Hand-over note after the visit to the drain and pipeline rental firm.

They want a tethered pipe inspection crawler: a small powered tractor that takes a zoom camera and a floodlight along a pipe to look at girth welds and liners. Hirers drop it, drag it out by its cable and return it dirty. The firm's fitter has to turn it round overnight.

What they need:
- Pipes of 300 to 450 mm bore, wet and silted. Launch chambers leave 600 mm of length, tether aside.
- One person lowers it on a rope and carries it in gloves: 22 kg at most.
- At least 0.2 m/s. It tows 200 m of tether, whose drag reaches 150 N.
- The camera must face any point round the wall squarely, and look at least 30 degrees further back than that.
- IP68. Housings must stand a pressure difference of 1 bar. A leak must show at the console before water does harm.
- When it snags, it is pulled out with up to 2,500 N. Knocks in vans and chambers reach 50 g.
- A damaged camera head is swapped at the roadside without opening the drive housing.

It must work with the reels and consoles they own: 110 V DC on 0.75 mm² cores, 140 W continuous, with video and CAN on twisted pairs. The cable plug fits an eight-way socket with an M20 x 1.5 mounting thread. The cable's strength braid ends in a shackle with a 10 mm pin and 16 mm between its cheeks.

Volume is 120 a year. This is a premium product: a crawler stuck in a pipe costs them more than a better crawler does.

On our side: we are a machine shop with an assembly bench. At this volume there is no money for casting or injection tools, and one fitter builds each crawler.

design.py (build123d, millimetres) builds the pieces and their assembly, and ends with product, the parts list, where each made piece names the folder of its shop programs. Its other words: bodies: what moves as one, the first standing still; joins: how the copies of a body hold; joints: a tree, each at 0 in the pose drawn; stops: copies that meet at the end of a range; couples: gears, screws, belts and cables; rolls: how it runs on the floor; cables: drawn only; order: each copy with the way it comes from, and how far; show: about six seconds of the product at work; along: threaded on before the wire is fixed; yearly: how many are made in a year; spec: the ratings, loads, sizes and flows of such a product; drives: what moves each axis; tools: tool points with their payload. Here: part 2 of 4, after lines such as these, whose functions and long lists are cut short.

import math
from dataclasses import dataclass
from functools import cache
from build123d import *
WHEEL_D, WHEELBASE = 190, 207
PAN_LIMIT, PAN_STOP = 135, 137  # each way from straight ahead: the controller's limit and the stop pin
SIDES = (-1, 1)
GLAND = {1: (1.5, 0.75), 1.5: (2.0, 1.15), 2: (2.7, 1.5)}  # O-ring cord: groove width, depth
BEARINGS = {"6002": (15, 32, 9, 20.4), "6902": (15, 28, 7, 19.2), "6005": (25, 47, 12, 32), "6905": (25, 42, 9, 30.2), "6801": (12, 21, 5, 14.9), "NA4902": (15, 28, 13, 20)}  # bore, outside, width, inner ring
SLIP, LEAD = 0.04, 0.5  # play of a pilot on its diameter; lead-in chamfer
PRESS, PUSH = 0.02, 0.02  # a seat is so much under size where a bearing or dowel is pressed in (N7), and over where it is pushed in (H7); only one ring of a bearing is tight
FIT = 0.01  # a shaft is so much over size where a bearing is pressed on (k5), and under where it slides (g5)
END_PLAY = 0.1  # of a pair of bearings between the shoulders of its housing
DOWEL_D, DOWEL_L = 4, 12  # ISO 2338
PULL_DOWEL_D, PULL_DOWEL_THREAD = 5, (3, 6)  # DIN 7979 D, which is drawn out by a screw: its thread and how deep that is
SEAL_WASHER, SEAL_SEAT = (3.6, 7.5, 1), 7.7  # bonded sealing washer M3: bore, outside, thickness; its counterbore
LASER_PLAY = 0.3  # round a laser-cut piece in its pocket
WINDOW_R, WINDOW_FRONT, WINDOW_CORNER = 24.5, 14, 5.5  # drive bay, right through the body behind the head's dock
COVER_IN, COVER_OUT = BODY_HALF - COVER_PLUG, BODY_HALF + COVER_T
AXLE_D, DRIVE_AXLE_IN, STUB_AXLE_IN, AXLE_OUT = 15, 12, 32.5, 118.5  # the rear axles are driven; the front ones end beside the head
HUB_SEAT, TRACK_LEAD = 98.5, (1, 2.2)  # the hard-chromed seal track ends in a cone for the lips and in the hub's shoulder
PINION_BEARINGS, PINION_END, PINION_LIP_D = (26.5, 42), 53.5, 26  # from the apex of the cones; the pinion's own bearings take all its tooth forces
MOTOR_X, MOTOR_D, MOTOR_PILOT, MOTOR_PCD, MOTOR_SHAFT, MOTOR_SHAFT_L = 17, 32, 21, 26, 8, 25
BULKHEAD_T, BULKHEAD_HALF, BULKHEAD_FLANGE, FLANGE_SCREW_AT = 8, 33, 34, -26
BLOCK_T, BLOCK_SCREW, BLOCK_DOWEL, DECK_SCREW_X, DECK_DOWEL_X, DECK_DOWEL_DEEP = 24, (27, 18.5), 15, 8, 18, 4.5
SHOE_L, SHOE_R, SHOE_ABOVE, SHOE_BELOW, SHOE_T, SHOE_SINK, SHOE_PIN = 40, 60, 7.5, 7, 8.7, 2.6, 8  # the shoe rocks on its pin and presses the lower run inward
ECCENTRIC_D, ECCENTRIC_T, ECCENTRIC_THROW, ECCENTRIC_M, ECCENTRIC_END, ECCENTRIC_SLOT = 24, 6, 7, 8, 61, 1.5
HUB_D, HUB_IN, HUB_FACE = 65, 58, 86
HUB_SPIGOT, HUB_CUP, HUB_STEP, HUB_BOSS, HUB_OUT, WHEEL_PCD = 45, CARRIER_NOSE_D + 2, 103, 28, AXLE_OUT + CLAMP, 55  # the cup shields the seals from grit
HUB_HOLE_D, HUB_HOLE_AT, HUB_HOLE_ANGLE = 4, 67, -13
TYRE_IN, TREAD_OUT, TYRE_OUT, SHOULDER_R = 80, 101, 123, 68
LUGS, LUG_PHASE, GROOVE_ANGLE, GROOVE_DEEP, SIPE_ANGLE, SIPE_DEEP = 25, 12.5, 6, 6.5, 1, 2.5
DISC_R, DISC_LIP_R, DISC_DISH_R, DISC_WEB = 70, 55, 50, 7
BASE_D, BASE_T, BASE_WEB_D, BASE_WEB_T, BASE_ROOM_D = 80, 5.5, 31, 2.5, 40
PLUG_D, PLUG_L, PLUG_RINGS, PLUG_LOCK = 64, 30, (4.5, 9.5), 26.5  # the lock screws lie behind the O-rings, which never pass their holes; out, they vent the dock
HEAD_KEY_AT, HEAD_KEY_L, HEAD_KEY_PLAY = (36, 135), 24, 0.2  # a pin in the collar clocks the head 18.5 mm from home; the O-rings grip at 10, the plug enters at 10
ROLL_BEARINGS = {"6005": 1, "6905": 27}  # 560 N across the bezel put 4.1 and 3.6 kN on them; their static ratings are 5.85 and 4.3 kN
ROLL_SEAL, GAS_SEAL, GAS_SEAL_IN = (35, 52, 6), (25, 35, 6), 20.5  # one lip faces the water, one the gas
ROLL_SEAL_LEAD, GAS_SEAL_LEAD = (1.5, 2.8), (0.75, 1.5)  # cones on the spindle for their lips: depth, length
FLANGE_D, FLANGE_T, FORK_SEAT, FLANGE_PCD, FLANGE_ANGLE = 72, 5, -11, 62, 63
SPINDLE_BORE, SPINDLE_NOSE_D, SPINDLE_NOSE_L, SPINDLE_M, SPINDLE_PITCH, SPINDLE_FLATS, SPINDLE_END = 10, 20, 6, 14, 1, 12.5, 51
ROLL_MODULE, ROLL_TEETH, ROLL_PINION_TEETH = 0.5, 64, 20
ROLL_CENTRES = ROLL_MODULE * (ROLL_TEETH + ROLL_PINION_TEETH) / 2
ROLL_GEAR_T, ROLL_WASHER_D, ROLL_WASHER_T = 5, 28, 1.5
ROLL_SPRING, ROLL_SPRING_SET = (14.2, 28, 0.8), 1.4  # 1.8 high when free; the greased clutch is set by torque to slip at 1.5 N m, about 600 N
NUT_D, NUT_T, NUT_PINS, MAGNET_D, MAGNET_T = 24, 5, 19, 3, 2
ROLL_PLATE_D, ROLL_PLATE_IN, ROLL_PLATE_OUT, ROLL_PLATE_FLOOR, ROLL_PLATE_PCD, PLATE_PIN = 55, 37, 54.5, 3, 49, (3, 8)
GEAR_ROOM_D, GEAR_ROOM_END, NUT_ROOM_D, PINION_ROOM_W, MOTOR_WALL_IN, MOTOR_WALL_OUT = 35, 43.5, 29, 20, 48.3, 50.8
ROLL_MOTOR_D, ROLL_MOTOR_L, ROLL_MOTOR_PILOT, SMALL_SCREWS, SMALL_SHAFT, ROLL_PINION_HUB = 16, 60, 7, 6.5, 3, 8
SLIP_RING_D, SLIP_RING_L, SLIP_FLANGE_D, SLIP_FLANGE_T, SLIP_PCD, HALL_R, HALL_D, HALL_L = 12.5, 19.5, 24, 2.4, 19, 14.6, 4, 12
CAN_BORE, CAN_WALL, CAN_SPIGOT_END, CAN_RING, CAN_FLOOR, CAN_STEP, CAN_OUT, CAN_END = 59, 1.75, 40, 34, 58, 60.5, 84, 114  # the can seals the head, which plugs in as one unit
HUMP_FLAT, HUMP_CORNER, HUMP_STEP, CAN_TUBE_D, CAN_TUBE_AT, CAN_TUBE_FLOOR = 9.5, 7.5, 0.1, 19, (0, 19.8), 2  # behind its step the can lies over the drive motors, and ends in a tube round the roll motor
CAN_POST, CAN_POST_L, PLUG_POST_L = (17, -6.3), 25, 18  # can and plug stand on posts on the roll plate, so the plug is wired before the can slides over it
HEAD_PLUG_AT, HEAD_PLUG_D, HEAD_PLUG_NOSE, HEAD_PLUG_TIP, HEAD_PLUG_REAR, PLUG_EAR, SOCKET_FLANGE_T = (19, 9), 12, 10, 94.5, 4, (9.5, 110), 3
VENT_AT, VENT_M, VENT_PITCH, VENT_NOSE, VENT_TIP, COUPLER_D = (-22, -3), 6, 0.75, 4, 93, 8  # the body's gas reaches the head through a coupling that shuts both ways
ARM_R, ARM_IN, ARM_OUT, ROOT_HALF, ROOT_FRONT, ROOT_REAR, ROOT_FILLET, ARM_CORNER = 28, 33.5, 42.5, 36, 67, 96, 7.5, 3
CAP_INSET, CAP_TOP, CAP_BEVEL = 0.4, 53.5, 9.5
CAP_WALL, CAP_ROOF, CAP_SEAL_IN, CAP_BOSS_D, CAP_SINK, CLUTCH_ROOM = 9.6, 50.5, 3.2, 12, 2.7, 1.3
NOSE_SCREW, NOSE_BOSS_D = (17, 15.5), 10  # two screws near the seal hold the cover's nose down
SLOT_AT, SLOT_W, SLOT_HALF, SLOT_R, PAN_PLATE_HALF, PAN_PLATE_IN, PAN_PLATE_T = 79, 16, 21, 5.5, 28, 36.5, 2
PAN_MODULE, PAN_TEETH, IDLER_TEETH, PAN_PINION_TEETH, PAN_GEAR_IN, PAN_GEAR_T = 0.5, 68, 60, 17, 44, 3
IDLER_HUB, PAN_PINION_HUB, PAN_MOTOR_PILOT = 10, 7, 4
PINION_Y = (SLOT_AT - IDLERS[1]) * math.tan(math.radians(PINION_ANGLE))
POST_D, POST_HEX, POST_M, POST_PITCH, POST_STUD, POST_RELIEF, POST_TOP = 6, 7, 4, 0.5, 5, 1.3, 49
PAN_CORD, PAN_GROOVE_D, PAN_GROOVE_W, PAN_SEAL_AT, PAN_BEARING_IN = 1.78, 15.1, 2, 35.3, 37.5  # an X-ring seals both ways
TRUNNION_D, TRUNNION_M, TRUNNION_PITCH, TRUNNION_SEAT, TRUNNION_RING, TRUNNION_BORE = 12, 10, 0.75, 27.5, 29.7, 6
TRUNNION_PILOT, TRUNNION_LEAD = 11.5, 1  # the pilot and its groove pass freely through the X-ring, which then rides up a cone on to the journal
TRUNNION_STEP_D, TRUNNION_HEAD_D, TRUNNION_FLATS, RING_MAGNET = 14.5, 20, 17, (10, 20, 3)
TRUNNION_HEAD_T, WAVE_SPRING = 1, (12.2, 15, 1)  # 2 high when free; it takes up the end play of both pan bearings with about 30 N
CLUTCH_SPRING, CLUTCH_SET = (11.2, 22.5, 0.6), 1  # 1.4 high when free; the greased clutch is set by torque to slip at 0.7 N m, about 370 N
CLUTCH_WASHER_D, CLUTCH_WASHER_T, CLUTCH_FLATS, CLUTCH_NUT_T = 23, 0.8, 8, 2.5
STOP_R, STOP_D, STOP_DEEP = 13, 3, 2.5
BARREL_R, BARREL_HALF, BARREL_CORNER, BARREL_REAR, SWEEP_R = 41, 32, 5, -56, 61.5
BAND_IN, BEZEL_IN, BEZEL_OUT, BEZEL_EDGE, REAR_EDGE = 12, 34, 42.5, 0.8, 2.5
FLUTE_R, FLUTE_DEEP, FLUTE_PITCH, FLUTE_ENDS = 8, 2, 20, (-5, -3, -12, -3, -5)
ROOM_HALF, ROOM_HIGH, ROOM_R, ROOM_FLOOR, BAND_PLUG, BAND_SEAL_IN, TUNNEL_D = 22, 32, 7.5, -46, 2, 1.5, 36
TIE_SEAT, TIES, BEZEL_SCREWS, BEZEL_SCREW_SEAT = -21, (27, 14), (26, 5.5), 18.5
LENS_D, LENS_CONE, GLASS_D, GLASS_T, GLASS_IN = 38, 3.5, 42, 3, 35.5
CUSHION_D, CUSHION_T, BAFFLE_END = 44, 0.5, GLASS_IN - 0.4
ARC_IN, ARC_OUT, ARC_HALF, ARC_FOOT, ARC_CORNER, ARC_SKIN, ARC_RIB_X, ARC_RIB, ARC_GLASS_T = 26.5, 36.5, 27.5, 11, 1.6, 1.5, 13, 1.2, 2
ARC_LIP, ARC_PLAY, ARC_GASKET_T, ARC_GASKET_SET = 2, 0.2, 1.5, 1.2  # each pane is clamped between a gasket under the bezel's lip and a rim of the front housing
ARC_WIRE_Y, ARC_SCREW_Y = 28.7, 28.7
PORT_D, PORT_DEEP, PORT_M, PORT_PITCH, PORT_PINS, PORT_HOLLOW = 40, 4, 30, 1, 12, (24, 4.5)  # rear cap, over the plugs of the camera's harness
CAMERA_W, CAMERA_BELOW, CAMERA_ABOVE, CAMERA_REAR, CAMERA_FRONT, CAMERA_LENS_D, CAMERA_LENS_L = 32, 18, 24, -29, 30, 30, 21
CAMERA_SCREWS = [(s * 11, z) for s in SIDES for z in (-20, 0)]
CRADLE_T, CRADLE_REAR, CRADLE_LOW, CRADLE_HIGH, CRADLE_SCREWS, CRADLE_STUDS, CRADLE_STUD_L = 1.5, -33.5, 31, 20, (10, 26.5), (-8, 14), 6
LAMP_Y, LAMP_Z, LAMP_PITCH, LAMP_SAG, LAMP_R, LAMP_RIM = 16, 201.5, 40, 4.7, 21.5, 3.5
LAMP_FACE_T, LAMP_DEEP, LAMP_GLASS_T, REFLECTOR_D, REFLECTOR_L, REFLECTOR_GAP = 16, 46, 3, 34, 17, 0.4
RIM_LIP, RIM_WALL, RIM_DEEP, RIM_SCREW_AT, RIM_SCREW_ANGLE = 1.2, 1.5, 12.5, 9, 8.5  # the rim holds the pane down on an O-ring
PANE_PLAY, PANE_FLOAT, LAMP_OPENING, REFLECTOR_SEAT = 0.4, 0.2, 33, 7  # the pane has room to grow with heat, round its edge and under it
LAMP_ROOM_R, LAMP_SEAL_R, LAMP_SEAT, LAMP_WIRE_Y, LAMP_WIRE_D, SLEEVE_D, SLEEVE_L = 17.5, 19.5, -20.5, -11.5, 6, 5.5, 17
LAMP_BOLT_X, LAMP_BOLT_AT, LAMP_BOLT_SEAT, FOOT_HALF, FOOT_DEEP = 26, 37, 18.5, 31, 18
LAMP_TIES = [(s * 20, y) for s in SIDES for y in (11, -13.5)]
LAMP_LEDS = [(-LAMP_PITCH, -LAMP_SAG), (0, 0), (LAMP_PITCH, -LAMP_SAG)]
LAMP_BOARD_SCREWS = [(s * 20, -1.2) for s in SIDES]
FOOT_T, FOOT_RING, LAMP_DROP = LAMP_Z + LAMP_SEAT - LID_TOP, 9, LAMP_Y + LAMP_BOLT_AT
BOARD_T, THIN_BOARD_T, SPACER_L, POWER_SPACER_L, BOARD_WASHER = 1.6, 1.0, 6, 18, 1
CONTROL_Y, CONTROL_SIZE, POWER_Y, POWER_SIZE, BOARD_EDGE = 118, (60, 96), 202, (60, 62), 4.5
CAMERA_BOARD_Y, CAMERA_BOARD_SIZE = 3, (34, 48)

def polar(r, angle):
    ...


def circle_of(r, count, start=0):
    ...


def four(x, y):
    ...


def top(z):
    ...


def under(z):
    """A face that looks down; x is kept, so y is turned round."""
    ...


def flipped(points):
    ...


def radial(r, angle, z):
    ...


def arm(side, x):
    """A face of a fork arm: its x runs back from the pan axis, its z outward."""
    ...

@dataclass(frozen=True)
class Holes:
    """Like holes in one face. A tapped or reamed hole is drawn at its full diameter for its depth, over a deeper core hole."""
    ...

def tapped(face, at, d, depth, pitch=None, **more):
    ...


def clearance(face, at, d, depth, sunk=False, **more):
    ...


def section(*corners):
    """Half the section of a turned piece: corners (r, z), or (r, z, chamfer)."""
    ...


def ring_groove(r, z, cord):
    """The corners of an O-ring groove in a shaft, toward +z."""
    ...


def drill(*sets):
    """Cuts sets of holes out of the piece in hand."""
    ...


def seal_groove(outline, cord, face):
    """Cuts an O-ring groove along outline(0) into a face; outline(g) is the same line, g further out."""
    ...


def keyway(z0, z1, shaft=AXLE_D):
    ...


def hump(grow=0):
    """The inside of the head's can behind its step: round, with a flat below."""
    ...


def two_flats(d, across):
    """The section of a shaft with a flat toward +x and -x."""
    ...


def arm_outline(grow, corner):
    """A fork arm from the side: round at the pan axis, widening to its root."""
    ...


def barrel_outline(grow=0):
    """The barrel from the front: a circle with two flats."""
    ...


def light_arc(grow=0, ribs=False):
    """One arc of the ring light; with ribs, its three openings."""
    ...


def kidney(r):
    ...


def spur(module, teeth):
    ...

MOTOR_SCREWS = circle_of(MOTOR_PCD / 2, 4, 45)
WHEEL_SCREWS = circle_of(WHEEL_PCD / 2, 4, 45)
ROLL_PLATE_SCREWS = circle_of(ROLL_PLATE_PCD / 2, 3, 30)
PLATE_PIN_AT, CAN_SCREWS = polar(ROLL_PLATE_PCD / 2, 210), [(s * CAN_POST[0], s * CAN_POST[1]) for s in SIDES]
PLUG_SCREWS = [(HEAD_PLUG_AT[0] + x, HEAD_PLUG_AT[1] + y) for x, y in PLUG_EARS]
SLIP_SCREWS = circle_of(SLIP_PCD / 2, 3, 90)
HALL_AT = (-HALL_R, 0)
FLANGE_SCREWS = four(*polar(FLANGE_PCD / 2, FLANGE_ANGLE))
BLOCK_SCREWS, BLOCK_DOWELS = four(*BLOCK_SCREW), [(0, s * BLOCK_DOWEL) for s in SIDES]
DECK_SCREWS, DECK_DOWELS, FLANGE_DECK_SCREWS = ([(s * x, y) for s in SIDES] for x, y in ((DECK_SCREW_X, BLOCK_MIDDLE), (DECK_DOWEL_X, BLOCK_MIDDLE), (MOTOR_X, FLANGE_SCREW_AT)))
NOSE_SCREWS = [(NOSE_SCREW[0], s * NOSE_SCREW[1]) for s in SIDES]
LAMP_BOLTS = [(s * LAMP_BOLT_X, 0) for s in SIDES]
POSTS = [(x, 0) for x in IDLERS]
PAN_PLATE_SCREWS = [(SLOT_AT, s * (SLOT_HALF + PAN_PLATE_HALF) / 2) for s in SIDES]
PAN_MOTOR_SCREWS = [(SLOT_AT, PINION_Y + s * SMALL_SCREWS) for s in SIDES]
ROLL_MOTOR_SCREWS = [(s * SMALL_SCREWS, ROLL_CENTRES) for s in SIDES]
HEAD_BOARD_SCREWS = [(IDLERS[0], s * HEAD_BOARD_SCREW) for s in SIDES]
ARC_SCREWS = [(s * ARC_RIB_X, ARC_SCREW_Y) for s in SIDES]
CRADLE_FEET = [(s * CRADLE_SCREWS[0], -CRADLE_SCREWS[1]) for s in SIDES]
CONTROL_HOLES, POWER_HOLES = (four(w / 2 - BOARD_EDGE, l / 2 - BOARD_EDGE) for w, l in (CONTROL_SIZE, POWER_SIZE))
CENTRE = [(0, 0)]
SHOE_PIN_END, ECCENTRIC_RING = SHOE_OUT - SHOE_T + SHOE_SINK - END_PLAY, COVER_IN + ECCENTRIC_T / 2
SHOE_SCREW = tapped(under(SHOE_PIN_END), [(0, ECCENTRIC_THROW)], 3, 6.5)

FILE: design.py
def eccentric_section():
    r, stud, floor = (ECCENTRIC_D - SLIP) / 2, ECCENTRIC_M / 2, COVER_IN + ECCENTRIC_T
    return (0, COVER_IN), (r, COVER_IN), *ring_groove(r, ECCENTRIC_RING, 1.5), (r, floor, LEAD), (stud, floor), (stud, ECCENTRIC_END, 0.8), (0, ECCENTRIC_END)


def make_chain_eccentric():
    """It is turned by its slot and clamped by its nut, both outside the sealed cover."""
    with BuildPart() as eccentric:
        revolve(section(*eccentric_section()), Axis.Z)
        with BuildSketch(top(SHOE_PIN_END)), Locations((0, -ECCENTRIC_THROW)):
            Circle(SHOE_PIN / 2)
        extrude(amount=COVER_IN - SHOE_PIN_END)
        with Locations((0, 0, ECCENTRIC_END)):
            Box(ECCENTRIC_SLOT, 2 * ECCENTRIC_M, 2 * ECCENTRIC_SLOT, mode=Mode.SUBTRACT)
        drill(SHOE_SCREW)
    return eccentric.part


BULKHEAD_TOP, BLOCK_OUT = Plane((0, WINDOW_R, 0), (-1, 0, 0), (0, 1, 0)), BULKHEAD_T + BLOCK_T
MOTOR_SEATS = Holes(top(BULKHEAD_T), [(s * MOTOR_X, 0) for s in SIDES], MOTOR_PILOT + SLIP, BULKHEAD_T, through=True)
BULKHEAD_HOLES = {
    "motors": clearance(top(BULKHEAD_T), [(s * MOTOR_X + x, y) for s in SIDES for x, y in MOTOR_SCREWS], 3, BULKHEAD_T, head=(6, 3.3)),
    "lower block": tapped(top(BULKHEAD_T), BLOCK_SCREWS[::2], 4, BULKHEAD_T, through=True),
    "upper block": tapped(top(BULKHEAD_T), BLOCK_SCREWS[1::2], 4, 7.5),
    "dowels": Holes(top(BULKHEAD_T), BLOCK_DOWELS, DOWEL_D - PRESS, BULKHEAD_T, through=True, ream=True),
    "flange": tapped(BULKHEAD_TOP, FLANGE_DECK_SCREWS, 4, BULKHEAD_T, through=True),
}


def bulkhead_outline():
    with BuildSketch() as s, Locations((0, 0.1)):
        RectangleRounded(2 * BULKHEAD_HALF, 2 * WINDOW_R - 0.2, 2)
    return s.sketch


def make_motor_bulkhead():
    """An angle: its flange lies under the deck and carries the overhang of both motors; its face takes the thrust of the pinions' bearings."""
    with BuildPart() as bulkhead:
        extrude(top(-BULKHEAD_FLANGE) * bulkhead_outline(), BULKHEAD_FLANGE + BULKHEAD_T)
        with Locations((0, WINDOW_R - BULKHEAD_T)):
            Box(3 * BULKHEAD_HALF, 2 * WINDOW_R, BULKHEAD_FLANGE, align=(Align.CENTER, Align.MAX, Align.MAX), mode=Mode.SUBTRACT)
        drill(MOTOR_SEATS, *BULKHEAD_HOLES.values())
    return bulkhead.part


PINION_SEATS = Holes(under(BULKHEAD_T), MOTOR_SEATS.at, BEARINGS["6902"][1] + PUSH, PINION_BEARINGS[1] + BEARINGS["6902"][2] - PINION_BEARINGS[0] + END_PLAY, flat=True,
                     sink=BEARINGS["6902"][1] + 2 * LEAD)
PINION_LIPS = Holes(under(BULKHEAD_T), MOTOR_SEATS.at, PINION_LIP_D, BLOCK_T, through=True)
BLOCK_HOLES = {
    "screws": clearance(under(BULKHEAD_T), BLOCK_SCREWS, 4, BLOCK_T),
    "dowels": Holes(under(BULKHEAD_T), BLOCK_DOWELS, DOWEL_D + PUSH, DOWEL_L - BULKHEAD_T + 3, ream=True),
    "deck screws": tapped(BULKHEAD_TOP, DECK_SCREWS, 4, 8),
    "deck dowels": Holes(BULKHEAD_TOP, DECK_DOWELS, PULL_DOWEL_D + PUSH, DECK_DOWEL_DEEP + 1.5, ream=True),
}


def make_pinion_block():
    """It is dowelled to the bulkhead and to the deck, which fixes both bevel meshes; with the deck's two pull dowels drawn, the unit slides out sideways."""
    with BuildPart() as block:
        extrude(top(BULKHEAD_T) * bulkhead_outline(), BLOCK_T)
        drill(PINION_SEATS, PINION_LIPS, *BLOCK_HOLES.values())
    return block.part


# ================================================================== wheels
HUB_HOLES = {
    "wheel": tapped(top(HUB_FACE), WHEEL_SCREWS, 5, 11),
    "drain": Holes(radial(HUB_D / 2, HUB_HOLE_ANGLE, HUB_HOLE_AT), CENTRE, HUB_HOLE_D, (HUB_D - HUB_CUP) / 2, through=True),
}


def make_hub_spacer():
    bore, spigot = (AXLE_D + SLIP / 2) / 2, (HUB_SPIGOT - SLIP) / 2
    with BuildPart() as hub:
        revolve(section((HUB_CUP / 2, HUB_IN, LEAD), (HUB_D / 2, HUB_IN, 1), (HUB_D / 2, HUB_FACE, LEAD), (spigot, HUB_FACE), (spigot, HUB_STEP, 1), (HUB_BOSS / 2, HUB_STEP),
                        (HUB_BOSS / 2, HUB_OUT, 1), (bore, HUB_OUT), (bore, HUB_SEAT, 0.3), (HUB_CUP / 2, HUB_SEAT)), Axis.Z)
        keyway(HUB_SEAT, HUB_OUT)
        drill(*HUB_HOLES.values())
    return hub.part


DISC_HOLES = clearance(top(HUB_FACE + DISC_WEB), WHEEL_SCREWS, 5, DISC_WEB)
RIM = ((DISC_R, TYRE_IN), (DISC_R, TREAD_OUT), (DISC_LIP_R, TYRE_OUT))


def make_wheel_disc():
    recess, web = HUB_D / 2 + 0.5, HUB_FACE + DISC_WEB
    with BuildPart() as disc:
        revolve(section((HUB_SPIGOT / 2, HUB_FACE, LEAD), (recess, HUB_FACE), (recess, TYRE_IN, LEAD), *RIM, (DISC_DISH_R, TYRE_OUT, 1), (DISC_DISH_R, web, 4),
                        (HUB_SPIGOT / 2, web, LEAD)), Axis.Z)
        drill(DISC_HOLES)
    return disc.part


def tread_cut(deep, angle):
    """A groove across tread and shoulder; it gets shallower toward the outer face."""
    r = WHEEL_D / 2
    with BuildPart() as groove:
        revolve(section((r - deep, TYRE_IN - 1), (r + 2, TYRE_IN - 1), (r + 2, TYRE_OUT + 1), (SHOULDER_R - 0.7 * deep, TYRE_OUT + 1), (SHOULDER_R - 0.7 * deep, TYRE_OUT),
                        (r - deep, TREAD_OUT - 0.3 * deep)), Axis.Z, angle)
    return groove.part


def make_tyre():
    with BuildPart() as tyre:
        revolve(section(*RIM[::-1], (WHEEL_D / 2, TYRE_IN), (WHEEL_D / 2, TREAD_OUT), (SHOULDER_R, TYRE_OUT)), Axis.Z)
        for deep, angle, start in ((GROOVE_DEEP, GROOVE_ANGLE, 180 / LUGS), (SIPE_DEEP, SIPE_ANGLE, 0)):
            groove = tread_cut(deep, angle)
            with PolarLocations(0, LUGS, LUG_PHASE + start - angle / 2):
                add(groove, mode=Mode.SUBTRACT)
    return tyre.part


# ================================================================== head roll
BASE_HOLES = {
    **{("lock", a): tapped(radial(PLUG_D / 2, a, PLUG_LOCK), CENTRE, 4, 7) for a in (0, 180)},
    "plate": tapped(top(ROLL_PLATE_IN), ROLL_PLATE_SCREWS, 3, 8.5),
    "plate pin": Holes(top(ROLL_PLATE_IN), [PLATE_PIN_AT], PLATE_PIN[0] - PRESS, PLATE_PIN[1] / 2 + 1, ream=True),
    "key": Holes(under(-BASE_T), flipped([polar(*HEAD_KEY_AT)]), DOWEL_D - PRESS, BASE_T, through=True, ream=True),
}
ROLL_SEAL_SEAT, (FRONT_BEARING, REAR_BEARING) = ROLL_SEAL[2] - BASE_T, ROLL_BEARINGS.values()


def make_head_base():
    front, rear = ((BEARINGS[name][1] - PRESS) / 2 for name in ROLL_BEARINGS)
    r, spigot, shoulder, web = (PLUG_D - SLIP) / 2, (CAN_BORE - SLIP) / 2, FRONT_BEARING + BEARINGS["6005"][2], GAS_SEAL_IN - BASE_WEB_T
    with BuildPart() as base:
        revolve(section((ROLL_SEAL[1] / 2, -BASE_T, LEAD), (BASE_D / 2, -BASE_T, 1), (BASE_D / 2, 0), (r, 0),
                        *[c for z in PLUG_RINGS for c in ring_groove(r, z, 2)], (r, PLUG_L, LEAD), (spigot, PLUG_L), *ring_groove(spigot, CAN_RING, 1.5), (spigot, CAN_SPIGOT_END, LEAD),
                        (ROLL_PLATE_D / 2, CAN_SPIGOT_END, LEAD), (ROLL_PLATE_D / 2, ROLL_PLATE_IN), (rear, ROLL_PLATE_IN, LEAD), (rear, REAR_BEARING),
                        (GAS_SEAL[1] / 2, REAR_BEARING, 0.3), (GAS_SEAL[1] / 2, GAS_SEAL_IN), (BASE_WEB_D / 2, GAS_SEAL_IN), (BASE_WEB_D / 2, web), (BASE_ROOM_D / 2, web),
                        (BASE_ROOM_D / 2, shoulder), (front, shoulder), (front, ROLL_SEAL_SEAT, 0.3), (ROLL_SEAL[1] / 2, ROLL_SEAL_SEAT)), Axis.Z)
        drill(*BASE_HOLES.values())
    return base.part


SPINDLE_HOLES = clearance(top(FORK_SEAT + FLANGE_T), FLANGE_SCREWS, 3, FLANGE_T, sunk=True)
SPINDLE_RING, SPINDLE_D = FORK_SEAT - SPINDLE_NOSE_L / 2, BEARINGS["6005"][0] - FIT
SPINDLE_STEP = REAR_BEARING + BEARINGS["6905"][2] + END_PLAY  # the clutch presses on this step, so that none of its force passes the bearings
SPINDLE_CHROME = [(ROLL_SEAL[0], -BASE_T, FRONT_BEARING - ROLL_SEAL_LEAD[1] - 0.8), (SPINDLE_D, GAS_SEAL_IN + 2, REAR_BEARING)]  # a band under each lip: diameter, start, end
ROLL_GEAR_IN = SPINDLE_STEP + ROLL_WASHER_T
ROLL_GEAR_OUT = ROLL_GEAR_IN + ROLL_GEAR_T
ROLL_SPRING_IN = ROLL_GEAR_OUT + ROLL_WASHER_T


def make_roll_spindle():
    """Both seals run on hard chrome that is ground flush after plating, so the gas seal's track has the journal's size and passes the front bearing."""
    journal, track, pilot, thread = SPINDLE_D / 2, ROLL_SEAL[0] / 2, (SPINDLE_NOSE_D - SLIP) / 2, SPINDLE_M / 2
    nose, flange, shoulder = FORK_SEAT - SPINDLE_NOSE_L, FORK_SEAT + FLANGE_T, FRONT_BEARING
    with BuildPart() as spindle:
        revolve(section((SPINDLE_BORE / 2, nose, 0.8), (pilot, nose, LEAD), *ring_groove(pilot, SPINDLE_RING, 1.5), (pilot, FORK_SEAT), (FLANGE_D / 2, FORK_SEAT),
                        (FLANGE_D / 2, flange, LEAD), (track, flange), (track, shoulder - ROLL_SEAL_LEAD[1]), (track - ROLL_SEAL_LEAD[0], shoulder), (journal, shoulder),
                        (journal, SPINDLE_STEP - GAS_SEAL_LEAD[1]), (journal - GAS_SEAL_LEAD[0], SPINDLE_STEP), (thread, SPINDLE_STEP), (thread, SPINDLE_END, 0.7),
                        (SPINDLE_BORE / 2, SPINDLE_END)), Axis.Z)
        with BuildSketch(top(SPINDLE_STEP)):
            Circle(thread + 1)
            Rectangle(SPINDLE_FLATS, 2 * SPINDLE_M, mode=Mode.SUBTRACT)
        extrude(amount=SPINDLE_END, mode=Mode.SUBTRACT)
        drill(SPINDLE_HOLES)
    return spindle.part


def keyed_washer(outside, thick, shaft, across):
    """A clutch plate that two flats keep from turning on its shaft."""
    with BuildPart() as washer:
        with BuildSketch():
            Circle(outside / 2)
            add(two_flats(shaft + LASER_PLAY, across + LASER_PLAY), mode=Mode.SUBTRACT)
        extrude(amount=thick)
    return washer.part


def make_roll_washer():
    return keyed_washer(ROLL_WASHER_D, ROLL_WASHER_T, SPINDLE_M, SPINDLE_FLATS)


def gear(module, teeth, start, end, bore, hub=None, set_screw=None):
    """A spur gear from start to end; hub: diameter, start, end."""
    with BuildPart() as wheel:
        extrude(top(start) * spur(module, teeth), end - start)
        if hub:
            with Locations((0, 0, (hub[1] + hub[2]) / 2)):
                Cylinder(hub[0] / 2, hub[2] - hub[1])
        Cylinder(bore / 2, 4 * end, mode=Mode.SUBTRACT)
        if set_screw:
            drill(set_screw)
    return wheel.part


PINION_HUB_L, PINION_SCREW_M = 5, 3  # the set screw's point bears across the flat of the motor's shaft
ROLL_PINION_IN, ROLL_PINION_OUT = ROLL_GEAR_IN - 0.2, ROLL_GEAR_OUT + 0.2
ROLL_PINION_SCREW, PAN_PINION_SCREW = (tapped(radial(hub / 2, 90, z), CENTRE, PINION_SCREW_M, (hub - SMALL_SHAFT) / 2 + 0.3, through=True)
                                       for hub, z in ((ROLL_PINION_HUB, ROLL_PINION_OUT + PINION_HUB_L / 2), (PAN_PINION_HUB, PAN_GEAR_IN - PINION_HUB_L / 2)))


def make_roll_gear():
    """It is also the clutch disc, between two keyed washers."""
    return gear(ROLL_MODULE, ROLL_TEETH, ROLL_GEAR_IN, ROLL_GEAR_OUT, SPINDLE_M + SLIP)


def make_roll_pinion():
    return gear(ROLL_MODULE, ROLL_PINION_TEETH, ROLL_PINION_IN, ROLL_PINION_OUT, SMALL_SHAFT + SLIP / 2, (ROLL_PINION_HUB, ROLL_PINION_OUT, ROLL_PINION_OUT + PINION_HUB_L), ROLL_PINION_SCREW)


NUT_IN = ROLL_SPRING_IN + ROLL_SPRING_SET
NUT_OUT, NUT_MIDDLE = NUT_IN + NUT_T, NUT_IN + NUT_T / 2
NUT_HOLES = {"pin spanner": Holes(top(NUT_OUT), circle_of(NUT_PINS / 2, 2), 2.5, 3), "magnet": Holes(radial(NUT_D / 2, 90, NUT_MIDDLE), CENTRE, MAGNET_D + 0.1, MAGNET_T + 0.1, flat=True),
             "lock": tapped(radial(NUT_D / 2, -90, NUT_MIDDLE), CENTRE, 2, (NUT_D - SPINDLE_M) / 2, through=True)}


def make_roll_nut():
    with BuildPart() as nut:
        revolve(section((SPINDLE_M / 2, NUT_IN), (NUT_D / 2, NUT_IN, LEAD), (NUT_D / 2, NUT_OUT), (SPINDLE_M / 2, NUT_OUT)), Axis.Z)
        drill(*NUT_HOLES.values())
    return nut.part


ROLL_ROOMS = [Holes(under(ROLL_PLATE_IN), CENTRE, d, end - ROLL_PLATE_IN, flat=True) for d, end in ((GEAR_ROOM_D, GEAR_ROOM_END), (NUT_ROOM_D, ROLL_PLATE_OUT - ROLL_PLATE_FLOOR))]
ROLL_PLATE_HOLES = {
    "base": clearance(top(ROLL_PLATE_OUT), ROLL_PLATE_SCREWS, 3, ROLL_PLATE_OUT - ROLL_PLATE_IN),
    "pin": Holes(under(ROLL_PLATE_IN), flipped([PLATE_PIN_AT]), PLATE_PIN[0] + 0.1, PLATE_PIN[1] / 2 + 1),
    "posts": tapped(top(ROLL_PLATE_OUT), CAN_SCREWS + PLUG_SCREWS, 3, 6),
    "slip ring": Holes(top(ROLL_PLATE_OUT), CENTRE, 6, ROLL_PLATE_FLOOR, through=True),
    "slip ring screws": tapped(top(ROLL_PLATE_OUT), SLIP_SCREWS, 2, ROLL_PLATE_FLOOR, through=True),
    "home sensor": Holes(top(ROLL_PLATE_OUT), [HALL_AT], HALL_D + 0.1, ROLL_PLATE_OUT - NUT_MIDDLE + HALL_D / 2, flat=True),
    "motor": Holes(under(MOTOR_WALL_IN), [(0, -ROLL_CENTRES)], ROLL_MOTOR_PILOT + PUSH, MOTOR_WALL_OUT - MOTOR_WALL_IN, through=True, ream=True),
    "motor screws": clearance(under(MOTOR_WALL_IN), flipped(ROLL_MOTOR_SCREWS), 2, MOTOR_WALL_OUT - MOTOR_WALL_IN, sunk=True),
}


def notch(wide, centre):
    """A slot that runs out toward +y."""
    with BuildSketch() as s:
        SlotCenterPoint((0, centre + wide / 2), (0, centre), wide)
    return s.sketch


def make_roll_plate():
    """A cup over the clutch; its rim is piloted in the base and its reamed hole takes the motor's pilot, which fixes the gears' centres."""
    r = (ROLL_PLATE_D - SLIP) / 2
    with BuildPart() as plate:
        revolve(section((0, ROLL_PLATE_IN), (r, ROLL_PLATE_IN, LEAD), (r, ROLL_PLATE_OUT), (0, ROLL_PLATE_OUT)), Axis.Z)
        drill(*ROLL_ROOMS)
        extrude(top(ROLL_PLATE_IN) * notch(PINION_ROOM_W, PINION_ROOM_W / 2), MOTOR_WALL_IN - ROLL_PLATE_IN, mode=Mode.SUBTRACT)
        extrude(top(MOTOR_WALL_OUT) * notch(ROLL_MOTOR_D + 1, ROLL_CENTRES), ROLL_PLATE_OUT, mode=Mode.SUBTRACT)
        drill(*ROLL_PLATE_HOLES.values())
    return plate.part


CAN_IN, HUMP_FLOOR, PLUG_FLANGE = PLUG_L + 0.3, ROLL_PLATE_OUT + CAN_POST_L, ROLL_PLATE_OUT + PLUG_POST_L
CAN_MOUTH = Holes(under(CAN_IN), CENTRE, CAN_BORE, CAN_FLOOR - CAN_IN, flat=True, sink=CAN_BORE + 1.6)
CAN_TUBE = Holes(under(HUMP_FLOOR), flipped([CAN_TUBE_AT]), CAN_TUBE_D, CAN_END - CAN_TUBE_FLOOR - HUMP_FLOOR, flat=True)
CAN_HOLES = {
    "screws": clearance(top(CAN_OUT), CAN_SCREWS, 3, CAN_OUT - HUMP_FLOOR),
    "plug": Holes(under(HUMP_FLOOR), flipped([HEAD_PLUG_AT]), HEAD_PLUG_D + PUSH, CAN_OUT - HUMP_FLOOR, through=True, sink=HEAD_PLUG_D + 1.6, ream=True),  # on the O-ring of the plug's shell
    "vent": tapped(top(CAN_OUT), [VENT_AT], VENT_M, CAN_OUT - HUMP_FLOOR, VENT_PITCH, through=True),
}


def can_tube():
    with BuildSketch() as s, Locations(CAN_TUBE_AT):
        Circle(CAN_TUBE_D / 2 + CAN_WALL)
    return s.sketch


def make_head_can():
    """It closes the head over motor, slip ring and plug, and carries no wire."""
    with BuildPart() as can:
        with BuildSketch(top(CAN_IN)):
            Circle(CAN_BORE / 2 + CAN_WALL)
        extrude(amount=CAN_STEP - CAN_IN)
        extrude(top(CAN_STEP) * hump(CAN_WALL), CAN_OUT - CAN_STEP)
        extrude(top(CAN_OUT) * can_tube(), CAN_END - CAN_OUT)
        drill(CAN_MOUTH)
        extrude(top(CAN_FLOOR) * hump(-HUMP_STEP), HUMP_FLOOR - CAN_FLOOR, mode=Mode.SUBTRACT)  # its cutter stays clear of the seal's bore
        drill(CAN_TUBE, *CAN_HOLES.values())
    return can.part


# ================================================================== fork and head pan
TRUNNION_BORES = {s: (Holes(arm(s, ARM_OUT), CENTRE, BEARINGS["6801"][1] - PRESS, ARM_OUT - PAN_BEARING_IN, flat=True, sink=BEARINGS["6801"][1] + 0.6),
                      Holes(arm(s, ARM_OUT), CENTRE, BEARINGS["6801"][3] + 2, ARM_OUT - PAN_BEARING_IN + 0.3, flat=True),
                      Holes(arm(s, ARM_OUT), CENTRE, TRUNNION_D + 0.3, ARM_OUT - ARM_IN, through=True)) for s in SIDES}  # bearing, relief of its inner ring, shaft
SPINDLE_SEAT = Holes(under(-ROOT_REAR), CENTRE, SPINDLE_NOSE_D, ROOT_REAR - SLOT_AT - SLOT_W / 2, through=True, sink=SPINDLE_NOSE_D + 2 * LEAD)
FORK_HOLES = {
    **{("posts", s): tapped(arm(s, ARM_OUT), POSTS, POST_M, 5.8, POST_PITCH) for s in SIDES},
    **{("cover", s): tapped(arm(s, ARM_OUT), NOSE_SCREWS, 3, 5.5) for s in SIDES},
    "stop": Holes(arm(1, ARM_OUT), [(STOP_R, 0)], STOP_D + 0.03, ARM_OUT - ARM_IN, through=True, ream=True),
    "motor plate": tapped(arm(1, PAN_PLATE_IN), PAN_PLATE_SCREWS, 2.5, 6),
    "board": tapped(arm(-1, ARM_OUT), HEAD_BOARD_SCREWS, 2, 5),
    "spindle": tapped(under(-ROOT_REAR), FLANGE_SCREWS, 3, 8.5),
}


def fork_gap():
    with BuildSketch() as s, Locations((0, -ROOT_FRONT)):
        RectangleRounded(2 * ARM_IN, 2 * ROOT_FRONT, ROOT_FILLET, align=(Align.CENTER, Align.MIN))
    return s.sketch


def arm_seal(grow=0):
    return arm_outline(grow - CAP_SEAL_IN, 4 + grow)


def make_fork():
    with BuildPart() as fork:
        extrude(arm(1, 0) * arm_outline(0, ARM_CORNER), ARM_OUT, both=True)
        extrude(Plane.XZ * fork_gap(), ROOT_HALF, both=True, mode=Mode.SUBTRACT)
        with BuildSketch(arm(1, 0)), Locations((SLOT_AT, 0)):  # room for the pan motor and the wires
            RectangleRounded(SLOT_W, 2 * SLOT_HALF, SLOT_R)
        extrude(amount=ARM_OUT, both=True, mode=Mode.SUBTRACT)
        with BuildSketch(arm(1, PAN_PLATE_IN)), Locations((SLOT_AT, 0)):
            RectangleRounded(SLOT_W, 2 * PAN_PLATE_HALF, SLOT_R)
        extrude(amount=ARM_OUT, mode=Mode.SUBTRACT)
        for side in SIDES:
            seal_groove(arm_seal, 2, arm(side, ARM_OUT))
            drill(*TRUNNION_BORES[side])
            with Locations(arm(side, PAN_SEAL_AT)):
                Cylinder(PAN_GROOVE_D / 2, PAN_GROOVE_W, mode=Mode.SUBTRACT)
        drill(SPINDLE_SEAT, *FORK_HOLES.values())
    return fork.part

CAP_HOLES = {
    "screws": clearance(top(CAP_TOP), POSTS, 3, CAP_TOP - POST_TOP, head=(SEAL_SEAT, CAP_SINK)),
    "nose": clearance(top(CAP_TOP), NOSE_SCREWS, 3, CAP_TOP - ARM_OUT, head=(SEAL_SEAT, CAP_SINK)),
    "clutch": Holes(under(CAP_ROOF), CENTRE, TRUNNION_HEAD_D, CLUTCH_ROOM, flat=True),
}


def cover_room():
    """The hollow of an arm cover, less the two bosses of its nose screws"""
    x, y = NOSE_SCREW
    with BuildSketch() as s:
        add(arm_outline(-CAP_WALL, 5.5))
        for side in SIDES:
            SlotCenterPoint((x, side * (y + NOSE_BOSS_D)), (x, side * y), NOSE_BOSS_D, mode=Mode.SUBTRACT)
        fillet([v for v in s.vertices() if abs(v.X - x) < NOSE_BOSS_D and abs(v.Y) > y + 1], 3.2)
    return s.sketch


def make_arm_cover():
    with BuildPart() as cover:
        extrude(top(ARM_OUT) * arm_outline(-CAP_INSET, 0), CAP_TOP - ARM_OUT)
        chamfer(cover.edges().group_by(Axis.Z)[-1], CAP_BEVEL)
        extrude(top(ARM_OUT) * arm_outline(-CAP_INSET, ARM_CORNER), CAP_TOP, mode=Mode.INTERSECT)
        extrude(top(ARM_OUT) * cover_room(), CAP_ROOF - ARM_OUT, mode=Mode.SUBTRACT)
        with BuildSketch(top(POST_TOP)), Locations(*POSTS):  # bosses that bear on the posts
            Circle(CAP_BOSS_D / 2)
        extrude(amount=CAP_ROOF - POST_TOP)
        drill(*CAP_HOLES.values())
    return cover.part


POST_HOLE = tapped(top(POST_TOP), CENTRE, 3, 4)


def make_idler_post():
    stud, relief, thread, r = ARM_OUT - POST_STUD, ARM_OUT - POST_RELIEF, POST_M / 2, (POST_D - SLIP) / 2
    neck = thread - 0.7 * POST_PITCH
    with BuildPart() as post:
        revolve(section((0, stud), (thread, stud, 0.3), (thread, relief), (neck, relief), (neck, ARM_OUT), (r, ARM_OUT), (r, POST_TOP, 0.3), (0, POST_TOP)), Axis.Z)
        with BuildSketch(top(ARM_OUT)):
            RegularPolygon(POST_HEX / 2, 6, major_radius=False)
        extrude(amount=PAN_GEAR_IN - ARM_OUT)
        drill(POST_HOLE)
    return post.part


PAN_GEAR_OUT = PAN_GEAR_IN + PAN_GEAR_T
PAN_PINION_OUT, IDLER_IN, IDLER_BORE = PAN_GEAR_OUT + 0.5, PAN_GEAR_IN + 0.1, POST_D + SLIP / 2


def make_pan_wheel():
    return gear(PAN_MODULE, PAN_TEETH, PAN_GEAR_IN, PAN_GEAR_OUT, TRUNNION_M + SLIP)


def make_pan_idler():
    return gear(PAN_MODULE, IDLER_TEETH, IDLER_IN, IDLER_IN + PAN_GEAR_T, IDLER_BORE, (IDLER_HUB, PAN_GEAR_OUT, POST_TOP - 0.3))


def make_pan_pinion():
    return gear(PAN_MODULE, PAN_PINION_TEETH, PAN_GEAR_IN, PAN_PINION_OUT, SMALL_SHAFT + SLIP / 2, (PAN_PINION_HUB, PAN_GEAR_IN - PINION_HUB_L, PAN_GEAR_IN), PAN_PINION_SCREW)


PAN_PLATE_OUT = PAN_PLATE_IN + PAN_PLATE_T
PAN_PLATE_HOLES = {
    "screws": clearance(top(PAN_PLATE_OUT), PAN_PLATE_SCREWS, 2.5, PAN_PLATE_T),
    "motor screws": clearance(top(PAN_PLATE_OUT), PAN_MOTOR_SCREWS, 2, PAN_PLATE_T),
    "motor": Holes(top(PAN_PLATE_OUT), [(SLOT_AT, PINION_Y)], PAN_MOTOR_PILOT + PUSH, PAN_PLATE_T, through=True, ream=True),
}


def make_pan_plate():
    """It fits its pocket and the motor's pilot closely, which fixes the gears' centres"""
    with BuildPart() as plate:
        with BuildSketch(top(PAN_PLATE_IN)), Locations((SLOT_AT, 0)):
            RectangleRounded(SLOT_W - SLIP, 2 * PAN_PLATE_HALF - SLIP, SLOT_R + 0.2)
        extrude(amount=PAN_PLATE_T)
        drill(*PAN_PLATE_HOLES.values())
    return plate.part


CLUTCH_IN, CLUTCH_FLATS_IN = PAN_GEAR_OUT + CLUTCH_WASHER_T, PAN_GEAR_OUT - 0.5
CLUTCH_END, MAGNET_IN = CLUTCH_IN + CLUTCH_SET + CLUTCH_NUT_T + 0.2, ARM_OUT + WAVE_SPRING[2] + TRUNNION_HEAD_T


def make_pan_washer():
    return keyed_washer(CLUTCH_WASHER_D, CLUTCH_WASHER_T, TRUNNION_M, CLUTCH_FLATS)


def trunnion(under_head, head_out, *outer_end):
    """A pan shaft that screws into the barrel over an O-ring; its head holds the bearing and takes a 17 mm spanner."""
    thread, pilot, r, relief = TRUNNION_M / 2, (TRUNNION_PILOT - SLIP) / 2, (TRUNNION_D - FIT) / 2, TRUNNION_SEAT - 2 * TRUNNION_PITCH
    with BuildPart() as shaft:
        revolve(section((thread, ROOM_HALF, LEAD), (thread, relief), (thread - 0.6, relief), (thread - 0.6, TRUNNION_SEAT), (pilot, TRUNNION_SEAT, 0.2), *ring_groove(pilot, TRUNNION_RING, 1.5),
                        (pilot, BARREL_HALF), (r, BARREL_HALF + TRUNNION_LEAD), *under_head, (TRUNNION_HEAD_D / 2, head_out - TRUNNION_HEAD_T), (TRUNNION_HEAD_D / 2, head_out), (thread, head_out), *outer_end), Axis.Z)
        Box(TRUNNION_FLATS, 2 * TRUNNION_HEAD_D, 4 * CLUTCH_END, mode=Mode.INTERSECT)
    return shaft.part


def make_drive_trunnion():
    step = [((TRUNNION_D - FIT) / 2, ARM_OUT), (TRUNNION_STEP_D / 2, ARM_OUT), (TRUNNION_STEP_D / 2, PAN_GEAR_IN - TRUNNION_HEAD_T)]
    blank = trunnion(step, PAN_GEAR_IN, (TRUNNION_M / 2, CLUTCH_END, LEAD), (0, CLUTCH_END), (0, ROOM_HALF))
    with BuildPart() as shaft:
        add(blank)
        with BuildSketch(top(CLUTCH_FLATS_IN)):
            Circle(TRUNNION_M)
            Rectangle(CLUTCH_FLATS, 4 * TRUNNION_M, mode=Mode.SUBTRACT)
        extrude(amount=CLUTCH_END, mode=Mode.SUBTRACT)
    return shaft.part


def make_wire_trunnion():
    end = MAGNET_IN + RING_MAGNET[2]
    return trunnion([((TRUNNION_D - FIT) / 2, MAGNET_IN - TRUNNION_HEAD_T)], MAGNET_IN, (TRUNNION_M / 2, end), (TRUNNION_BORE / 2, end, 1), (TRUNNION_BORE / 2, ROOM_HALF, 0.8))


# ================================================================== camera barrel
BARREL_HOLES = {
    **{("trunnion", s): tapped(arm(s, TRUNNION_SEAT), CENTRE, TRUNNION_M, TRUNNION_SEAT - ROOM_HALF, TRUNNION_PITCH, through=True) for s in SIDES},
    "ties": clearance(under(BARREL_REAR), four(*TIES), 3, BAND_IN - BARREL_REAR, head=(SEAL_SEAT, TIE_SEAT - BARREL_REAR)),
    "cap": tapped(under(BARREL_REAR + PORT_DEEP), CENTRE, PORT_M, ROOM_FLOOR - BARREL_REAR - PORT_DEEP, PORT_PITCH, through=True),
}
TRUNNION_SEATS = {s: Holes(arm(s, BARREL_HALF), CENTRE, TRUNNION_PILOT, BARREL_HALF - TRUNNION_SEAT, flat=True, sink=TRUNNION_PILOT + 2 * LEAD) for s in SIDES}
PORT_SEAT = Holes(under(BARREL_REAR), CENTRE, PORT_D, PORT_DEEP, flat=True, sink=PORT_D + 2 * LEAD)
FLUTES = [(side * 90 + (k - 2) * FLUTE_PITCH, end) for side in SIDES for k, end in enumerate(FLUTE_ENDS)]
FLUTE_CENTRE = BARREL_R + FLUTE_R - FLUTE_DEEP


def room(grow=0):
    with BuildSketch() as s:
        RectangleRounded(2 * (ROOM_HALF + grow), 2 * (ROOM_HIGH + grow), ROOM_R + grow)
    return s.sketch


def stop_track():
    with BuildSketch() as s:
        with BuildLine(mode=Mode.PRIVATE) as track:
            CenterArc((0, 0), STOP_R, -PAN_STOP, 2 * PAN_STOP)
        SlotArc(track.wire(), STOP_D + 0.5)
    return s.sketch


def flute(end):
    with BuildPart() as cutter:
        with BuildSketch(Plane.XZ):
            with BuildLine():
                tip = CenterArc((0, end), FLUTE_R, 0, 90)
                Polyline(tip @ 1, (0, -2 * SWEEP_R), (FLUTE_R, -2 * SWEEP_R), tip @ 0)
            make_face()
        revolve(axis=Axis.Z)
    return cutter.part


def sweep_outline():
    """The barrel's rear from the side: round about the pan axis, with a flat for the cap."""
    with BuildSketch() as s:
        Circle(SWEEP_R)
        with Locations((-BARREL_REAR, 0)):
            Rectangle(4 * SWEEP_R, 4 * SWEEP_R, align=(Align.MAX, Align.CENTER), mode=Mode.INTERSECT)
    return s.sketch


def rear_rounding():
    with BuildPart() as rounding:
        extrude(arm(1, 0) * sweep_outline(), BARREL_HALF, both=True)
        ends = rounding.faces().sort_by(Axis.X)
        chamfer(ends[0].edges() + ends[-1].edges(), REAR_EDGE)
    return rounding.part


def make_barrel():
    with BuildPart() as barrel:
        extrude(top(BARREL_REAR) * barrel_outline(), BAND_IN - BARREL_REAR)
        add(rear_rounding(), mode=Mode.INTERSECT)
        for angle, end in FLUTES:
            cutter = flute(end)
            with PolarLocations(FLUTE_CENTRE, 1, angle):
                add(cutter, mode=Mode.SUBTRACT)
        extrude(top(ROOM_FLOOR) * room(), BAND_IN - ROOM_FLOOR, mode=Mode.SUBTRACT)
        extrude(arm(1, BARREL_HALF) * stop_track(), STOP_DEEP, dir=(-1, 0, 0), mode=Mode.SUBTRACT)
        drill(*TRUNNION_SEATS.values(), PORT_SEAT, *BARREL_HOLES.values())
    return barrel.part


REAR_CAP_HOLES = Holes(under(BARREL_REAR), circle_of(PORT_PINS, 2), 3, 3)
REAR_CAP_RING = BARREL_REAR + PORT_DEEP / 2


def make_rear_cap():
    r, thread, seat = (PORT_D - SLIP) / 2, PORT_M / 2, BARREL_REAR + PORT_DEEP
    relief, hollow, floor = seat + 2 * PORT_PITCH, PORT_HOLLOW[0] / 2, ROOM_FLOOR - PORT_HOLLOW[1]
    with BuildPart() as cap:
        revolve(section((0, BARREL_REAR), (r, BARREL_REAR, 0.3), *ring_groove(r, REAR_CAP_RING, 1.5), (r, seat), (thread - 0.8, seat), (thread - 0.8, relief), (thread, relief),
                        (thread, ROOM_FLOOR, 0.7), (hollow, ROOM_FLOOR), (hollow, floor), (0, floor)), Axis.Z)
        drill(REAR_CAP_HOLES)
    return cap.part


BAFFLE_D, ARC_REBATE = GLASS_D + 2 * GLAND[1.5][1], BEZEL_OUT - ARC_SKIN
ARC_GLASS_IN = ARC_REBATE - ARC_GASKET_SET - ARC_GLASS_T
TUNNEL = Holes(under(BAND_IN - BAND_PLUG), CENTRE, TUNNEL_D, BAFFLE_END - BAND_IN + BAND_PLUG, through=True)
BAND_HOLES = {
    "ties": tapped(under(BAND_IN), four(*TIES), 3, 7.5),
    "bezel": clearance(under(BAND_IN), four(*BEZEL_SCREWS), 2.5, BEZEL_IN - BAND_IN, head=(5, BEZEL_SCREW_SEAT - BAND_IN)),
    "cradle": tapped(under(BAND_IN - BAND_PLUG), flipped(CRADLE_FEET), 2.5, 6),
    "wires": Holes(top(BEZEL_IN), [(0, s * ARC_WIRE_Y) for s in SIDES], 4.5, BEZEL_IN - BAND_IN + BAND_PLUG, through=True),
    "boards": tapped(top(BEZEL_IN), ARC_SCREWS + flipped(ARC_SCREWS), 2, 6),
}


def band_seal(grow=0):
    return barrel_outline(grow - BAND_SEAL_IN)


def make_front_housing():
    with BuildPart() as housing:
        extrude(top(BAND_IN) * barrel_outline(), BEZEL_IN - BAND_IN)
        extrude(top(BAND_IN) * room(-SLIP), -BAND_PLUG)
        with Locations((0, 0, BEZEL_IN)):  # the baffle keeps the ring light out of the lens and holds the glass
            Cylinder((BAFFLE_D - 2 * SLIP) / 2, BAFFLE_END - BEZEL_IN, align=(Align.CENTER, Align.CENTER, Align.MIN))
        for turn in (0, 180):  # these rims back the ring windows all round
            extrude(top(BEZEL_IN) * (light_arc(ARC_LIP - ARC_PLAY) - light_arc(ARC_PLAY)).rotate(Axis.Z, turn), ARC_GLASS_IN - BEZEL_IN)
        for face in (top(BEZEL_IN), under(BAND_IN)):
            seal_groove(band_seal, 1, face)
        drill(TUNNEL, *BAND_HOLES.values())
    return housing.part


BEZEL_HOLES = tapped(under(BEZEL_IN), four(*BEZEL_SCREWS), 2.5, 5.5)
GLASS_GLAND = 2.2
LENS_BORES = [Holes(under(BEZEL_IN), CENTRE, d, end - BEZEL_IN, flat=True) for d, end in ((BAFFLE_D, GLASS_IN + GLASS_GLAND), (GLASS_D + 0.2, GLASS_IN + GLASS_T), (LENS_D, BEZEL_OUT + 0.3))]


def make_bezel():
    with BuildPart() as bezel:
        extrude(top(BEZEL_IN) * barrel_outline(), BEZEL_OUT - BEZEL_IN)
        chamfer(bezel.edges().group_by(Axis.Z)[-1], BEZEL_EDGE)
        drill(*LENS_BORES, Holes(top(BEZEL_OUT), CENTRE, LENS_D, BEZEL_OUT - BEZEL_IN, through=True, sink=LENS_D + 2 * LENS_CONE))
        for turn in (0, 180):
            extrude(top(BEZEL_IN) * light_arc(ARC_LIP).rotate(Axis.Z, turn), ARC_REBATE - BEZEL_IN, mode=Mode.SUBTRACT)
            extrude(top(BEZEL_IN) * light_arc(ribs=True).rotate(Axis.Z, turn), BEZEL_OUT, mode=Mode.SUBTRACT)
        drill(BEZEL_HOLES)
    return bezel.part


def make_ring_window():
    with BuildPart() as window:
        extrude(light_arc(ARC_LIP - LASER_PLAY), ARC_GLASS_T)
    return window.part


def make_ring_gasket():
    """Soft sheet, squeezed by a fifth; the gas presses the pane onto it, and water or a knock presses the pane onto its rim"""
    with BuildPart() as gasket:
        extrude(light_arc(ARC_LIP - ARC_PLAY), ARC_GASKET_T)
        extrude(light_arc(ribs=True), ARC_GASKET_T, mode=Mode.SUBTRACT)
    return gasket.part


CRADLE_FRONT, CRADLE_WIRE_D, CRADLE_NOTCH, STANDOFF_D = BAND_IN - BAND_PLUG, 8, (0, 1 - CRADLE_LOW), 4.2
STANDOFF_HOLES = Holes(top(CRADLE_REAR + CRADLE_T), [(0, y) for y in CRADLE_STUDS], STANDOFF_D, CRADLE_T, through=True, ream=True)


def make_camera_cradle():
    t, floor = CRADLE_T, -CAMERA_BELOW
    with BuildPart() as cradle:
        with BuildSketch(Plane.YZ) as side:
            Polygon((-CRADLE_LOW, CRADLE_FRONT), (-CRADLE_LOW, CRADLE_FRONT - t), (floor - t, CRADLE_FRONT - t), (floor - t, CRADLE_REAR), (CRADLE_HIGH, CRADLE_REAR),
                    (CRADLE_HIGH, CRADLE_REAR + t), (floor, CRADLE_REAR + t), (floor, CRADLE_FRONT), align=None)
            for radius, corners in ((t, ((floor - t, CRADLE_FRONT - t), (floor, CRADLE_REAR + t))), (2 * t, ((floor, CRADLE_FRONT), (floor - t, CRADLE_REAR)))):
                fillet([v for v in side.vertices() if any(math.dist((v.X, v.Y), c) < 0.01 for c in corners)], radius)
        extrude(amount=CAMERA_W / 2, both=True)
        drill(clearance(top(CRADLE_FRONT), CRADLE_FEET, 2.5, t), Holes(top(CRADLE_FRONT), [CRADLE_NOTCH], CRADLE_WIRE_D, t, through=True),
              clearance(Plane.XZ.offset(t - floor), CAMERA_SCREWS, 2, t), STANDOFF_HOLES)
    return cradle.part


# ================================================================== floodlight
LAMP_FLOOR, PANE_BACK, RIM_R = REFLECTOR_SEAT + REFLECTOR_GAP + REFLECTOR_L + BOARD_T, RIM_LIP + LAMP_GLASS_T, LAMP_R - RIM_WALL
FACE_FRONT, PANE_SEAL_R, LAMP_ARC_R = PANE_BACK + PANE_FLOAT, RIM_R - GLAND[2][0] / 2, (LAMP_PITCH ** 2 + LAMP_SAG ** 2) / (2 * LAMP_SAG)
LAMP_OPENINGS = Holes(top(-FACE_FRONT), LAMP_LEDS, LAMP_OPENING, LAMP_FACE_T - FACE_FRONT, through=True)
REFLECTOR_BORES = Holes(under(-LAMP_FACE_T), flipped(LAMP_LEDS), REFLECTOR_D + 0.2, LAMP_FACE_T - REFLECTOR_SEAT, flat=True)
FACE_HOLES = tapped(under(-LAMP_FACE_T), flipped(LAMP_TIES), 3, 6)


def rim_seats(r):
    """Four faces on the top and the underside of kidney(r), between the reflectors."""
    return [Plane(Vector(*polar(LAMP_ARC_R + way * r, angle), -RIM_SCREW_AT) - (0, LAMP_ARC_R), (0, 0, 1), (*polar(way, angle), 0))
            for way in SIDES for angle in (90 - RIM_SCREW_ANGLE, 90 + RIM_SCREW_ANGLE)]


RIM_HOLES = [clearance(face, CENTRE, 2, RIM_WALL, sunk=True) for face in rim_seats(LAMP_R)]
RIM_THREADS = [tapped(face, CENTRE, 2, 4.2) for face in rim_seats(RIM_R)]


def make_lamp_face():
    """The pane's O-ring lies in a step round its front, which the rim closes into a groove."""
    with BuildPart() as face:
        extrude(top(-LAMP_FACE_T) * kidney(LAMP_R), LAMP_FACE_T - RIM_DEEP)
        extrude(top(-RIM_DEEP) * kidney(RIM_R - SLIP), RIM_DEEP - PANE_BACK - GLAND[2][1])
        extrude(top(-RIM_DEEP) * kidney(RIM_R - GLAND[2][0]), RIM_DEEP - FACE_FRONT)
        drill(LAMP_OPENINGS, REFLECTOR_BORES, FACE_HOLES, *RIM_THREADS)
    return face.part


def make_lamp_rim():
    with BuildPart() as rim:
        extrude(kidney(LAMP_R), -RIM_DEEP)
        chamfer(rim.edges().group_by(Axis.Z)[-1], LEAD)
        extrude(top(-RIM_LIP) * kidney(RIM_R), -RIM_DEEP, mode=Mode.SUBTRACT)
        extrude(kidney(LAMP_R - LAMP_RIM), -RIM_DEEP, mode=Mode.SUBTRACT)
        drill(*RIM_HOLES)
    return rim.part


def make_lamp_window():
    with BuildPart() as window:
        extrude(top(-RIM_LIP) * kidney(RIM_R - PANE_PLAY), -LAMP_GLASS_T)
    return window.part


LAMP_TIE_SEAT, LAMP_EDGE, LAMP_SEAT_FROM = LAMP_DEEP - 6, 2, LAMP_BOLT_AT - FOOT_DEEP / 2 - 0.5
LAMP_HOLES = {
    "bolts": clearance(Plane((0, LAMP_R, -LAMP_BOLT_AT), (1, 0, 0), (0, 1, 0)), LAMP_BOLTS, 4, LAMP_R - LAMP_SEAT, head=(10, LAMP_R - LAMP_BOLT_SEAT)),
    "ties": clearance(under(-LAMP_DEEP), flipped(LAMP_TIES), 3, LAMP_DEEP - LAMP_FLOOR, head=(SEAL_SEAT, LAMP_DEEP - LAMP_TIE_SEAT)),
    "board": tapped(top(-LAMP_FLOOR), LAMP_BOARD_SCREWS, 2.5, 5.5),
    "wire in": Holes(top(-LAMP_FLOOR), [(0, LAMP_WIRE_Y)], LAMP_WIRE_D, LAMP_BOLT_AT + LAMP_WIRE_D / 2 - LAMP_FLOOR),
    "wire out": Holes(Plane((0, LAMP_SEAT, -LAMP_BOLT_AT), (1, 0, 0), (0, -1, 0)), CENTRE, SLEEVE_D, LAMP_WIRE_Y - LAMP_SEAT),
}


def make_lamp_housing():
    with BuildPart() as housing:
        extrude(top(-LAMP_FACE_T) * kidney(LAMP_R), LAMP_FACE_T - LAMP_DEEP)
        chamfer(housing.edges().group_by(Axis.Z)[0], LAMP_EDGE)
        extrude(top(-LAMP_FACE_T) * kidney(LAMP_ROOM_R), LAMP_FACE_T - LAMP_FLOOR, mode=Mode.SUBTRACT)
        seal_groove(lambda g: kidney(LAMP_SEAL_R + g), 1.5, top(-LAMP_FACE_T))
        with Locations((0, LAMP_SEAT, -LAMP_SEAT_FROM)):  # seat of the bracket
            Box(4 * LAMP_PITCH, LAMP_R, LAMP_DEEP, align=(Align.CENTER, Align.MAX, Align.MAX), mode=Mode.SUBTRACT)
        drill(*LAMP_HOLES.values())
    return housing.part


FOOT_HOLES = {"bolts": clearance(top(FOOT_T), LAMP_BOLTS, 4, FOOT_T), "wire": Holes(top(FOOT_T), CENTRE, SLEEVE_D, FOOT_T, through=True)}


def foot_seal(grow=0):
    with BuildSketch() as s:
        Circle((FOOT_RING + 1.5) / 2 + grow)
    return s.sketch


def make_lamp_bracket():
    with BuildPart() as bracket:
        with BuildSketch():
            RectangleRounded(2 * FOOT_HALF, FOOT_DEEP, 3)
        extrude(amount=FOOT_T)
        for face in (top(FOOT_T), under(0)):
            seal_groove(foot_seal, 1.5, face)
        drill(*FOOT_HOLES.values())
    return bracket.part


# ================================================================== circuit boards, bare
def board(size, holes, d, thick=BOARD_T):
    with BuildPart() as bare:
        with BuildSketch():
            RectangleRounded(*size, 3)
            with Locations(*holes):
                Circle(d / 2, mode=Mode.SUBTRACT)
        extrude(amount=thick)
    return bare.part


CAMERA_BOARD_HOLES = [(0, y - CAMERA_BOARD_Y) for y in CRADLE_STUDS]
LAMP_BOARD_R = LAMP_ROOM_R - 0.4


def make_control_board():
    return board(CONTROL_SIZE, CONTROL_HOLES, 3.2)


def make_power_board():
    return board(POWER_SIZE, POWER_HOLES, 3.2)
